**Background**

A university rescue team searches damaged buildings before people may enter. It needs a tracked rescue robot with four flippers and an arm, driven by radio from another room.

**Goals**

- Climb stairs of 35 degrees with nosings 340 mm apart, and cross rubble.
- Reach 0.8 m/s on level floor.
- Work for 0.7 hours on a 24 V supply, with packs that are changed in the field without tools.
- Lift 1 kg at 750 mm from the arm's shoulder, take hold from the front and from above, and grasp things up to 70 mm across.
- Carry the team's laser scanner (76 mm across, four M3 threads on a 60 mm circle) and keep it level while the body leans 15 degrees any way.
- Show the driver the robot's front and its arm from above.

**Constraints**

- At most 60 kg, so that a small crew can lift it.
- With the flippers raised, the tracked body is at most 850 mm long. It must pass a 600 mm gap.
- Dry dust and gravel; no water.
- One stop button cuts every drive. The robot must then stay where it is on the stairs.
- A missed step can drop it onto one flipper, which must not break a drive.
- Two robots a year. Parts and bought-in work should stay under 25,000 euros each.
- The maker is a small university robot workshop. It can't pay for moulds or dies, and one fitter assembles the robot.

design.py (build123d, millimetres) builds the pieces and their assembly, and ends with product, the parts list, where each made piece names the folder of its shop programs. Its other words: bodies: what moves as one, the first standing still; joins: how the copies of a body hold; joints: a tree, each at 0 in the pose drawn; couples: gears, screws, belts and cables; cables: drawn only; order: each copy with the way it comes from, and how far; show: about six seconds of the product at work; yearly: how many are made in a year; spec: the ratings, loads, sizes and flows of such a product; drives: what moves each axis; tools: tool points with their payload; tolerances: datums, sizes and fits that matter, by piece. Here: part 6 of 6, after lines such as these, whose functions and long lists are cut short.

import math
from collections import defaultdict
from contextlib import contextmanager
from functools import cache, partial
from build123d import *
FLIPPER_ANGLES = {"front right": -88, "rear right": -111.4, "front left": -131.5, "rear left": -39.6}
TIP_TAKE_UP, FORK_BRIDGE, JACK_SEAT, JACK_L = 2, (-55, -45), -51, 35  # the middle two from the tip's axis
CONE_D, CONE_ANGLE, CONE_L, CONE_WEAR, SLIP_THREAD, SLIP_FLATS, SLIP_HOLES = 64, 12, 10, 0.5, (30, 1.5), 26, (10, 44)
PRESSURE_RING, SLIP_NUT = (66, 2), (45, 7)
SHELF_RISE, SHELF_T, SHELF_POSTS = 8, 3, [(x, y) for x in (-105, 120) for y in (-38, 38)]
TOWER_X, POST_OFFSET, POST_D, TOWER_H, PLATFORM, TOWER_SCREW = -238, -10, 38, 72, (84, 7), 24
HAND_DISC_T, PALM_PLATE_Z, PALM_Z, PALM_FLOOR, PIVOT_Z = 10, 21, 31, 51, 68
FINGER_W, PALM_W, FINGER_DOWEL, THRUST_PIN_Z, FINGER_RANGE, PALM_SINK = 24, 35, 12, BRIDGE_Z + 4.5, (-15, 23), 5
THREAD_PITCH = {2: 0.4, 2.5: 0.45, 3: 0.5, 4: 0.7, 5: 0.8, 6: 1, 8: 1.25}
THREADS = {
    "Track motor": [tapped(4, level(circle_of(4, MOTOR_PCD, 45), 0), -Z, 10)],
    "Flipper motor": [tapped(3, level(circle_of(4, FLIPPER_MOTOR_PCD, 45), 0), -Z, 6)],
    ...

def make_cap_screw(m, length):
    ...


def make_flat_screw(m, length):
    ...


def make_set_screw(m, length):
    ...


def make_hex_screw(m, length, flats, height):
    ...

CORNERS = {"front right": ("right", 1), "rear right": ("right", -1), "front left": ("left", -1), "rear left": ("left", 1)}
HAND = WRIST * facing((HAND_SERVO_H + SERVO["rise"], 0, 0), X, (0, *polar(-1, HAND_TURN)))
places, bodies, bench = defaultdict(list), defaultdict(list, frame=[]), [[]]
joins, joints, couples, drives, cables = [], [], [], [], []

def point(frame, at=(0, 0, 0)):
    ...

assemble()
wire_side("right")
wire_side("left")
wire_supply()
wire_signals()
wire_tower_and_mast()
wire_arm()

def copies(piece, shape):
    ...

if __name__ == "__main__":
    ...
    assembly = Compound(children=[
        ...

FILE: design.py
        *copies("Cap screw M5x12", make_cap_screw(5, 12)),  # Cap screw M5x12
        *copies("Cap screw M5x14", make_cap_screw(5, 14)),  # Cap screw M5x14
        *copies("Cap screw M5x45", make_cap_screw(5, 45)),  # Cap screw M5x45
        *copies("Flat screw M3x8", make_flat_screw(3, 8)),  # Flat screw M3x8
        *copies("Flat screw M3x10", make_flat_screw(3, 10)),  # Flat screw M3x10
        *copies("Flat screw M3x16", make_flat_screw(3, 16)),  # Flat screw M3x16
        *copies("Flat screw M3x20", make_flat_screw(3, 20)),  # Flat screw M3x20
        *copies("Flat screw M4x10", make_flat_screw(4, 10)),  # Flat screw M4x10
        *copies("Flat screw M4x12", make_flat_screw(4, 12)),  # Flat screw M4x12
        *copies("Flat screw M4x20", make_flat_screw(4, 20)),  # Flat screw M4x20
        *copies("Flat screw M4x25", make_flat_screw(4, 25)),  # Flat screw M4x25
        *copies("Flat screw M5x16", make_flat_screw(5, 16)),  # Flat screw M5x16
        *copies("Hex screw M5x35", make_hex_screw(5, JACK_L, 8, 3.5)),  # Hex screw M5x35
        *copies("Set screw M4x4", make_set_screw(4, 4)),  # Set screw M4x4
        *copies("Set screw M4x6", make_set_screw(4, 6)),  # Set screw M4x6
    ])


# ---------------------------------------------------------------- product
AL6061, AL5052, AL7075 = "aluminium 6061-T6", "aluminium 5052-H32", "aluminium 7075-T6"
BLACK, BARE, OXIDE = "#26262a anodised aluminium", "aluminium", "blackened steel"
DYED, WHITE, RED = "#18181b plastic", "white plastic", "#b3201c plastic"
# Rated torques hold at the motors' rated speeds; the speeds of the drives are the highest, under light load.
# Track: 10.8 Nm x 94/47 x 0.96 = 20.7 Nm at 0.8 m/s; at 1 m/s the 250 W give 17. Its brake holds 1 Nm x 13 x 94/47 = 26 Nm; stairs of 35 degrees ask 15.
# Flipper: 6 Nm x 40 x 0.42 = 100 Nm, of which the driver gives 75 steadily; standing up from flat asks 53 to 75.
# Its wheel slips at 0.1 x 7.2 kN x (31 mm / sin 12 + 31 mm) = 130 Nm, so that a landing folds the flipper and the tracks take it. With three quarters of their
# flanks bearing, the splines have 47 MPa in the steel hub and 32 in the aluminium one at 75 Nm, and 82 and 55 at the slip.
# Elbow: 12 Nm x 32/18 x 0.94 = 20 Nm. Grip: 0.6 Nm x 40 x 0.36 = 4.3 Nm on each of two fingers, 60 N at the tips.
# Forearm roll and wrist pitch: 1.5 Nm x 36/14 x 0.95 = 3.6 Nm, limited to 8 at the peak; the payload asks 2.6, which is 1.1 of the servo.
TRACK_MOTOR = "brushless gear motor 24 V 250 W, planetary 13:1, 10.8 Nm, with encoder and spring-applied brake 1 Nm"
FLIPPER_MOTOR = "brushless gear motor 24 V 200 W, planetary 51:1, 6 Nm, with encoder and spring-applied brake 0.1 Nm"
BASE_ACTUATOR = "servo actuator 24 V 60 W, strain wave 100:1, 15 Nm, with brake, driver and absolute encoder"
SHOULDER_ACTUATOR = "servo actuator 24 V 120 W, strain wave 120:1, 40 Nm, with brake, driver and absolute encoder"
ELBOW_MOTOR = "brushless gear motor 24 V 50 W, planetary 156:1, 12 Nm, with brake and multi-turn absolute encoder"
BUS_SERVO = "brushless bus servo 24 V 20 W, 350:1, 1.5 Nm steady, 4.4 Nm at stall, 70 rpm, with absolute encoder"
GIMBAL_SERVO = "bus servo 24 V 8 W, 200:1, 0.3 Nm steady, 1 Nm at stall, with absolute encoder"
GRIP_MOTOR = "multi-turn bus servo 24 V 20 W, 210:1, 0.6 Nm steady, 2.6 Nm at stall, 115 rpm, with encoder and current limit"
# Screws are of class 10.9; those in metal go in with medium thread locker, those in the clamps have lock nuts.
SCREWS = {"Cap screw": ("ISO4762", None), "Button screw": ("ISO7380", None), "Black screw": ("ISO7380", OXIDE), "Brass screw": ("ISO7380", "brass"),
          "Flat screw": ("ISO10642", None), "Black flat screw": ("ISO10642", OXIDE), "Set screw": ("ISO4026", None), "Hex screw": ("ISO4017", None)}


def thread(d, top, bottom, pitch=None, male=True):
    return {"male": male, "d": d, "pitch": pitch or THREAD_PITCH[d], "from": [0, 0, top], "to": [0, 0, bottom]}


def standoff_threads(m, height, stud):
    return [thread(m, 0, -stud), thread(m, height, height - min(height - 1, 10), male=False)]


def tapped_holes(holes):
    return [{"male": False, "d": h["tap"], "pitch": THREAD_PITCH[h["tap"]], "from": list(p), "to": list(Vector(p) + h["along"] * h["depth"])} for h in holes if "tap" in h for p in h["points"]]


def made(name, material, finish):
    return {"folder": name.lower().replace(" ", "_"), "material": material, "finish": finish}


def bought(name, finish=None, grams=None, **more):
    return {"bought": name, **({"finish": finish} if finish else {}), **({"grams": grams} if grams else {}), **more}


def piece_list():
    pieces = {
        "Inner plate": made("Inner plate", AL7075, BLACK),
        "Side plate": made("Side plate", AL6061, BLACK),
        "Top tray": made("Top tray", AL5052, BARE),
        "Bottom tray": made("Bottom tray", AL5052, BLACK),
        "Roller beam": made("Roller beam", AL5052, BLACK),
        "Skid": made("Skid", "acetal (POM)", DYED),
        "Cross member": made("Cross member", AL6061, BLACK),
        "Floor plate": made("Floor plate", AL5052, BLACK),
        "Floor ramp": made("Floor ramp", "PA12", DYED),
        "Nose cover": made("Nose cover", "PA12", DYED),
        "Slide strip": made("Slide strip", "acetal (POM)", DYED),
        "Cross post": made("Cross post", AL6061, BARE),
        "Roller spacer": made("Roller spacer", AL6061, BARE),
        "Stub axle": made("Stub axle", AL7075, BARE),
        "Track gear": made("Track gear", AL7075, BARE),
        "Track pinion": made("Track pinion", "steel C45", OXIDE),
        "Motor post": made("Motor post", AL6061, BARE),
        "Motor plate": made("Motor plate", AL6061, BLACK),
        "Pinion guard": made("Pinion guard", "PA12", DYED),
        "Gear case": made("Gear case", "PA12", DYED),
        "Edge guide": made("Edge guide", "acetal (POM)", DYED),
        "Main bearing cup": made("Main bearing cup", AL6061, BARE),
        "Main pulley": made("Main pulley", "PA12", DYED),
        "Flipper pulley": made("Flipper pulley", "PA12", DYED),
        "Flipper outer plate": made("Flipper outer plate", AL7075, BLACK),
        "Flipper inner plate": made("Flipper inner plate", AL6061, BLACK),
        "Neck bush": made("Neck bush", "acetal (POM)", DYED),
        "Flipper guide": made("Flipper guide", "acetal (POM)", DYED),
        "Jack block": made("Jack block", AL6061, BARE),
        "Tip fork": made("Tip fork", "PA12", DYED),
        "Tip axle": made("Tip axle", AL6061, "#b8741e anodised aluminium"),
        "Tip spacer": made("Tip spacer", AL6061, BARE),
        "Tip sleeve": made("Tip sleeve", AL6061, BARE),
        "Tip bearing cup": made("Tip bearing cup", AL6061, BARE),
        "Tip pulley": made("Tip pulley", "PA12", DYED),
        "Flipper hub": made("Flipper hub", AL7075, BLACK),
        "End washer": made("End washer", "steel C45", OXIDE),
        "Flipper shaft": made("Flipper shaft", "alloy steel 42CrMo4", OXIDE),
        "Slip hub": made("Slip hub", "alloy steel 42CrMo4", OXIDE),
        "Pressure ring": made("Pressure ring", "steel C45", OXIDE),
        "Worm housing": made("Worm housing", AL6061, BARE),
        "Worm cap": made("Worm cap", AL7075, BLACK),
        "Motor block": made("Motor block", AL6061, BARE),
        "Encoder holder": made("Encoder holder", "PA12", DYED),
        "Pack sleeve": made("Pack sleeve", "PA12", DYED),
        "Plug holder": made("Plug holder", "PA12", DYED),
        "Power board": made("Power board", "FR4", "green plastic"),
        "Deck": made("Deck", AL6061, BLACK),
        "Wing": made("Wing", AL6061, BLACK),
        "Shelf": made("Shelf", AL6061, BLACK),
        "Blower bracket": made("Blower bracket", "PA12", DYED),
        "Lead post": made("Lead post", "PA12", DYED),
        "Tower": made("Tower", "PA12", WHITE),
        "Gimbal foot": made("Gimbal foot", "PA12", DYED),
        "Gimbal cradle": made("Gimbal cradle", "PA12", DYED),
        "Scanner table": made("Scanner table", "PA12", RED),
        "Mast": made("Mast", AL7075, BLACK),
        "Mast foot": made("Mast foot", AL6061, BLACK),
        "Radio bracket": made("Radio bracket", "PA12", DYED),
        "Mast head": made("Mast head", "PA12", WHITE),
        "Turntable": made("Turntable", AL7075, BARE),
        "Arm base": made("Arm base", AL6061, BARE),
        "Shoulder cradle": made("Shoulder cradle", AL7075, BARE),
        "Drive cheek": made("Drive cheek", AL6061, BLACK),
        "Idle cheek": made("Idle cheek", AL6061, BLACK),
        "Shoulder cap": made("Shoulder cap", "PA12", DYED),
        "Upper arm tube": made("Upper arm tube", AL6061, BLACK),
        "Lower sleeve": made("Lower sleeve", "PA12", DYED),
        "Upper sleeve": made("Upper sleeve", "PA12", DYED),
        "Port cheek": made("Port cheek", AL6061, BLACK),
        "Motor cheek": made("Motor cheek", AL6061, BLACK),
        "Elbow cap": made("Elbow cap", "PA12", DYED),
        "Upper gear cover": made("Upper gear cover", "PA12", DYED),
        "Lower gear cover": made("Lower gear cover", "PA12", DYED),
        "Lead clip": made("Lead clip", "PA12", DYED),
        "Drum bracket": made("Drum bracket", AL6061, BLACK),
        "Cable drum": made("Cable drum", "PA12", WHITE),
        "Elbow gear": made("Elbow gear", "steel C45", OXIDE),
        "Elbow idler": made("Elbow idler", "alloy steel 42CrMo4", OXIDE),
        "Idler axle": made("Idler axle", "steel C45", OXIDE),
        "Elbow pinion": made("Elbow pinion", "steel C45", OXIDE),
        "Elbow shaft": made("Elbow shaft", "steel C45", OXIDE),
        "Elbow spacer": made("Elbow spacer", AL6061, BARE),
        "Forearm hub": made("Forearm hub", AL6061, BARE),
        "Forearm tube": made("Forearm tube", AL6061, BLACK),
        "Roll housing": made("Roll housing", "PA12", DYED),
        "Roll lid": made("Roll lid", AL6061, BARE),
        "Wrist gear": made("Wrist gear", "alloy steel 42CrMo4", OXIDE),
        "Wrist trunnion": made("Wrist trunnion", "steel C45", OXIDE),
        "Ring holder": made("Ring holder", AL6061, BARE),
        "Wrist disc": made("Wrist disc", AL6061, BARE),
        "Wrist fork": made("Wrist fork", AL5052, BLACK),
        "Wrist body": made("Wrist body", "PA12", RED),
        "Pitch cover": made("Pitch cover", "PA12", DYED),
        "Hand disc": made("Hand disc", AL6061, BARE),
        "Hand neck": made("Hand neck", "PA12", DYED),
        "Palm plate": made("Palm plate", AL6061, "#c8323c anodised aluminium"),
        "Palm": made("Palm", "PA12", DYED),
        "Grip worm": made("Grip worm", "steel C45", OXIDE),
        "Thrust bridge": made("Thrust bridge", "PA12", DYED),
        "Finger": made("Finger", "PA12", WHITE),
        "Track": bought("T10 track belt 1660 x 170 with pin splice, steel cords, guide rib, red cleated rubber cover", "#a8453a rubber", 3050, material="rubber", inside="black rubber"),
        "Flipper belt": bought("endless T10 track belt 1060 x 40, steel cords, red cleated rubber cover", "#a8453a rubber", 490, material="rubber", inside="black rubber"),
        "Flipper worm": bought("stock worm shaft, module 2, one start, right hand, case-hardened and ground, keyed end", "steel", 230, material="case-hardening steel 16MnCr5"),
        "Worm wheel": bought("stock throated worm wheel, module 2, 40 teeth, aluminium bronze CuAl10Fe5Ni5, bored by its supplier to a cone of 64, 12 degrees a side", "bronze", 236),
        "Worm coupling": bought("Oldham coupling 30 x 33, 15 Nm, bores 8 and 10 with keyways", "aluminium", 45),
        "Finger wheel": bought("stock throated worm wheel, module 1, 40 teeth, bronze CuSn12, bore 5 and pin hole 3", "bronze", 83),
        "Roller sleeve": bought("ball bearing roller 8 x 34 x 14 with acetal tyre", "steel", 8),
        "Roller tyre": bought("ball bearing roller 8 x 34 x 14 with acetal tyre", WHITE, 17),
        "Bearing 6908 inner": bought("sealed ball bearing 6908-2RS", "steel", 35),
        "Bearing 6908 outer": bought("sealed ball bearing 6908-2RS", "steel", 75),
        "Bearing 6809 inner": bought("sealed ball bearing 6809-2RS", "steel", 14),
        "Bearing 6809 outer": bought("sealed ball bearing 6809-2RS", "steel", 26),
        "Bearing 71903 inner": bought("sealed angular contact ball bearing 71903 AC-2RZ", "steel", 6),
        "Bearing 71903 outer": bought("sealed angular contact ball bearing 71903 AC-2RZ", "steel", 11),
        "Bearing 6803 inner": bought("BEARING 6803"),
        "Bearing 6803 outer": bought("BEARING 6803"),
        "Bearing 6802 inner": bought("BEARING 6802"),
        "Bearing 6802 outer": bought("BEARING 6802"),
        "Wrist ring outer": bought("thin crossed roller bearing ring 20 x 31 x 5", "steel", 8),
        "Wrist ring inner": bought("thin crossed roller bearing ring 20 x 31 x 5", "steel", 7),
        "Thrust bearing seat": bought("thrust ball bearing F4-10M, 4 x 10 x 4", "steel", 1),
        "Thrust bearing runner": bought("thrust ball bearing F4-10M, 4 x 10 x 4", "steel", 0.5),
        "Foot bearing seat": bought("thrust ball bearing F8-16M, 8 x 16 x 5", "steel", 2.5),
        "Foot bearing runner": bought("thrust ball bearing F8-16M, 8 x 16 x 5", "steel", 1.5),
        "Thrust shim": bought("shim washer DIN 988 5 x 10 x 0.3", "steel", 0.2),
        "Worm shim": bought("shim washer DIN 988 22 x 30 x 0.2", "steel", 0.5),
        "Felt ring": bought("oiled felt sealing strip 3 x 3, 465 long", "grey felt", 2, material="felt"),
        "Flanged bush": bought("flanged bronze bush 25 x 28 x 21.5", "bronze", 25, material="phosphor bronze"),
        "Idler bush": bought("steel-backed PTFE plain bearing bush 10 x 12 x 10", "bronze", 3),
        "Wrist bush": bought("flanged polymer plain bearing bush 20 x 21 x 3.5", "dark grey plastic", 0.3, material="PA6"),
        "Disc spring": bought("disc spring DIN 2093 B 63, 63 x 31 x 2.5, free height 4.25", OXIDE, 46, material="spring steel"),
        "Slip nut": bought("slotted lock nut DIN 981 KM6, M30x1.5", "steel", 43, threads=[thread(SLIP_THREAD[0], SLIP_NUT[1], 0, SLIP_THREAD[1], male=False)]),
        "Shaft circlip": bought("circlip DIN 471 22 x 1.2", OXIDE, 2, material="spring steel", flexible=True),
        "Axle circlip": bought("circlip DIN 471 40 x 1.75", OXIDE, 6, material="spring steel", flexible=True),
        "Encoder magnet": bought("magnet 6 x 3, magnetised across its diameter", "chrome", 0.6),
        "Magnet ring": bought("nylon spacer 6.1 x 12 x 3", WHITE, 0.3, material="PA6"),
        "Plate edge trim": bought("rubber edge trim for 4 mm plate", "black rubber", 3, material="rubber"),
        "Shelf edge trim": bought("rubber edge trim for 3 mm plate", "black rubber", 3, material="rubber"),
        "Encoder": bought("magnetic absolute encoder module, 14 bit, 5 V", "green plastic", 2),
        "Encoder screw": bought("thread-forming screw for plastics 2 x 6", "steel", 0.3, threads=[thread(2, 0, -6, pitch=-0.6)]),
        "Track motor": bought(TRACK_MOTOR, "aluminium", 1450),
        "Track motor shaft": bought(TRACK_MOTOR, "steel", 40),
        "Flipper motor": bought(FLIPPER_MOTOR, BLACK, 560),
        "Flipper motor shaft": bought(FLIPPER_MOTOR, "steel", 15),
        "Base actuator": bought(BASE_ACTUATOR, BLACK, 550),
        "Base actuator shaft": bought(BASE_ACTUATOR, "steel", 30),
        "Roller ring outer": bought("crossed roller bearing ring RU42, 20 x 70 x 12", "steel", 200),
        "Roller ring inner": bought("crossed roller bearing ring RU42, 20 x 70 x 12", "steel", 90),
        "Shoulder actuator": bought(SHOULDER_ACTUATOR, BLACK, 780),
        "Shoulder output": bought(SHOULDER_ACTUATOR, "aluminium", 70),
        "Elbow motor": bought(ELBOW_MOTOR, BLACK, 520),
        "Elbow motor shaft": bought(ELBOW_MOTOR, "steel", 20),
        "Servo": bought(BUS_SERVO, "#6f78c8 paint", 100),
        "Servo horn": bought(BUS_SERVO, "aluminium", 8),
        "Servo pinion": bought(BUS_SERVO, "steel", 10),
        "Small servo": bought(GIMBAL_SERVO, DYED, 45),
        "Small servo horn": bought(GIMBAL_SERVO, "aluminium", 3),
        "Grip motor": bought(GRIP_MOTOR, BLACK, 96),
        "Grip motor shaft": bought(GRIP_MOTOR, "steel", 4),
        "Blower": bought("radial blower fan with its motor, 24 V 5 W, 82 x 25", DYED, 60),
        "Blower wheel": bought("radial blower fan with its motor, 24 V 5 W, 82 x 25", "#d8d8dc plastic", 25),
        "Scanner": bought("360 degree laser scanner with its motor, 5 V 2.5 W", DYED, 120),
        "Scanner head": bought("360 degree laser scanner with its motor, 5 V 2.5 W", "#2c2e40 plastic", 70),
        "Battery pack": bought("hard-case lithium battery 6S 22.2 V 9 Ah with protection board, thermistor, 80 A fuse and charge gauge", DYED, 1200),
        "Pack plug": bought("XT90 plug and socket pair, 90 A", "yellow plastic", 15),
        "Bus plug": bought("keyed panel socket, 6 way, 3 A", WHITE, 2),
        "Power plug": bought("XT30 socket, 30 A", "yellow plastic", 3),
        "Track driver": bought("brushless motor driver 24 V 40 A, CAN, with brake output fed through its CAN plug", BLACK, 260),
        "Flipper driver": bought("brushless motor driver 24 V 15 A, CAN, with brake output and heat sink", "aluminium", 70),
        "Computer": bought("small computer 24 V 40 W, with Ethernet and four USB sockets", BLACK, 520),
        "USB hub": bought("USB 3 hub with five outlets, 5 V", BLACK, 60),
        "Battery switch": bought("solid-state battery switch for two packs, 24 V 150 A, with soft start and ideal diodes", BLACK, 180),
        "Fuse block": bought("split-bus fuse block with return bar and lid, 24 V 150 A, 12 ways", DYED, 180),
        "Shunt regulator": bought("shunt regulator (brake chopper) for a 24 V bus, set to 26.5 V, 40 A, with 2200 uF", BLACK, 70),
        "Brake resistor": bought("thick-film braking resistor 1 ohm, for 300 W on a heat sink", DYED, 83),
        "Contactor": bought("contactor 150 A with precharge and auxiliary contact, coil 24 V 4 W", DYED, 200),
        "Brake relay": bought("board relay 24 V 5 A, normally open, coil 24 V", DYED, 6),
        "Controller": bought("motion controller, 5 V 2 W, four CAN lines, two of them with a 24 V core led through, four encoder inputs, and a servo bus with a 24 V outlet", DYED, 60),
        "Arm junction": bought("junction box for a hybrid lead: 24 V 15 A, CAN and USB", DYED, 15),
        "Arm driver": bought("motor driver 24 V 10 A, CAN, with brake output and current-limited outlets for bus servos and USB", DYED, 55),
        "Camera": bought("USB camera 5 V 1 W", "dark grey plastic", 22),
        "Depth camera": bought("stereo depth camera, USB 5 V 2 W", DYED, 70),
        "Inertial unit": bought("inertial measuring unit, USB 5 V", DYED, 40),
        "Radio": bought("wireless access point with panel antenna and Ethernet socket, 24 V 6 W", DYED, 130),
        "Gas and sound sensor": bought("carbon dioxide sensor and microphone, USB 5 V", WHITE, 18),
        "Stop button": bought("emergency stop button 16 mm, latching, 24 V 3 A, normally closed", "red plastic", 20, threads=[thread(16, 0, -14, pitch=1)]),
        "Main switch": bought("latching push switch 16 mm, 24 V 3 A", "steel", 15, threads=[thread(16, 0, -14, pitch=1)]),
        "Panel nut": bought("panel nut M16x1", "steel", 2, threads=[thread(16, 3, 0, pitch=1, male=False)]),
        "Grip tape": bought("self-adhesive rubber grip tape, wound", "black rubber", 14, material="rubber"),
        "Deck standoff": bought("hex standoff M4 x 30, male and female", "aluminium", 4, threads=standoff_threads(4, 30, 8)),
        "Shelf standoff": bought("hex standoff M3 x 8, male and female", "brass", 2, threads=standoff_threads(3, SHELF_RISE, 4)),
        "Tower standoff": bought("hex standoff M3 x 72, male and female", "brass", 12, threads=standoff_threads(3, TOWER_H, 4)),
        "Board spacer": bought("nylon spacer 3.2 x 6 x 5", WHITE, 0.2, material="PA6"),
        "Pivot screw": bought("low head shoulder screw 6 x 3.7, M4", "steel", 2, threads=[thread(4, 0, -5)]),
        "Thumb screw": bought("knurled thumb screw DIN 653 M5 x 10", OXIDE, 11, threads=[thread(5, 0, -10)]),
        "Insert M3x6": bought("INSERT M3x6"),
        "Insert M5x8": bought("INSERT M5x8"),
        "Lock nut M4": bought("ISO10511 M4"),
        "Finger screw": bought("hardened shoulder screw 5 x 35, M4", OXIDE, 7, threads=[thread(4, 0, -7)]),
        "Clinch nut M4": bought("CLINCH M4"),
        "Cut cable tie": bought("cable tie 3.6 x 140, black", DYED, 1, material="PA6", flexible=True),
        "Cable tie": bought("cable tie 3.6 x 140", WHITE, 1, material="PA6", flexible=True),
        "Dowel 3x22": bought("ISO2338 3x22"),
        "Dowel 4x16": bought("ISO2338 4x16"),
        "Dowel 6x12": bought("ISO2338 6x12"),
        "Tapping screw 2.9x9.5": bought("TAPPING 2.9x9.5"),
        "Tapping screw 2.9x13": bought("TAPPING 2.9x13"),
    }
    for name in places:
        kind, _, size = name.rpartition(" ")
        if kind in SCREWS:
            pieces[name] = bought(f"{SCREWS[kind][0]} {size}", SCREWS[kind][1])
    for name, holes in THREADS.items():
        pieces[name]["threads"] = tapped_holes(holes)
    return pieces


def flippers_to(rise):
    """The moves that swing all four flippers outward, until they point that many degrees below the chassis."""
    return {f"{corner} flipper": (-rise if CORNERS[corner][1] > 0 else rise - 180) - angle for corner, angle in FLIPPER_ANGLES.items()}


product = {
    "name": "Tracked rescue robot with four flippers and an arm",
    "yearly": 2,
    "pieces": piece_list(),
    "bodies": bodies,
    "joins": joins,
    # The ranges are the controller's. It also keeps two flippers of a side from meeting, the bent hand off the arm,
    # and the arm off the mast, the tower, the blower and the lead post, which stand in its way when it points aft.
    "joints": joints,
    "couples": couples,
    "drives": drives,
    "tools": [{"on": "Palm-1", "at": point(HAND, (0, 0, PIVOT_Z + 65)), "payload_kg": 1}],
    "cables": cables,
    # Dowel holes are reamed through both pieces while these are screwed together: each worm housing between the bare inner plates, set to its gears' centres
    # on a gauge, and each flipper hub on its outer plate. The plate's holes are then opened to a slip fit, and the pieces are numbered as a set.
    "tolerances": {"together": [["Inner plate", "Worm housing"], ["Flipper outer plate", "Flipper hub"]]},
    # No heavy lead ends on the deck. To open the centre channel, pull the plugs that show on top, turn the radio aside on its clamp, take out the deck's screws
    # and raise it 80 mm with arm and tower: the leads to junction, main switch and base actuator have loops for that, and their plugs are then in reach.
    # The fuses' lid opens with the deck on.
    # A pack slides out through its side window once its plug is pulled and its thumb screw is out.
    "order": bench[0],
    "show": [
        {"move": {"base": 35, "shoulder": -25, "elbow": -35, "wrist pitch": 60, "hand roll": 45, "scanner roll": -11, "scan": 720, "blower": 1440}, "seconds": 1.3},
        {"move": {"finger A": FINGER_RANGE[1]}, "seconds": 0.6},
        {"move": {"base": -30, "shoulder": 15, "elbow": -20, "forearm roll": 60, "wrist pitch": 115, "hand roll": -60, "scanner pitch": 10, "scan": 1440}, "seconds": 1.3},
        {"move": {**flippers_to(20), "right track": -180, "left track": 180, "scan": 2160}, "seconds": 1.5},
        {"move": {**dict.fromkeys(flippers_to(0), 0), "right track": -360, "left track": 360, "base": 0, "shoulder": 0, "elbow": 0, "forearm roll": 0, "wrist pitch": 0, "hand roll": 0, "scan": 2880}, "seconds": 1.5},
        {"move": {"finger A": FINGER_RANGE[0]}, "seconds": 0.5},
    ],
    "spec": {"grams": 48000, "volts": 24, "run_hours": 0.7,
             "loads": [{"joint": row["joint"], "newton_metres": row["rated"]} for row in drives if row["joint"] in ("front right flipper", "right track", "base", "shoulder", "elbow")]},
}
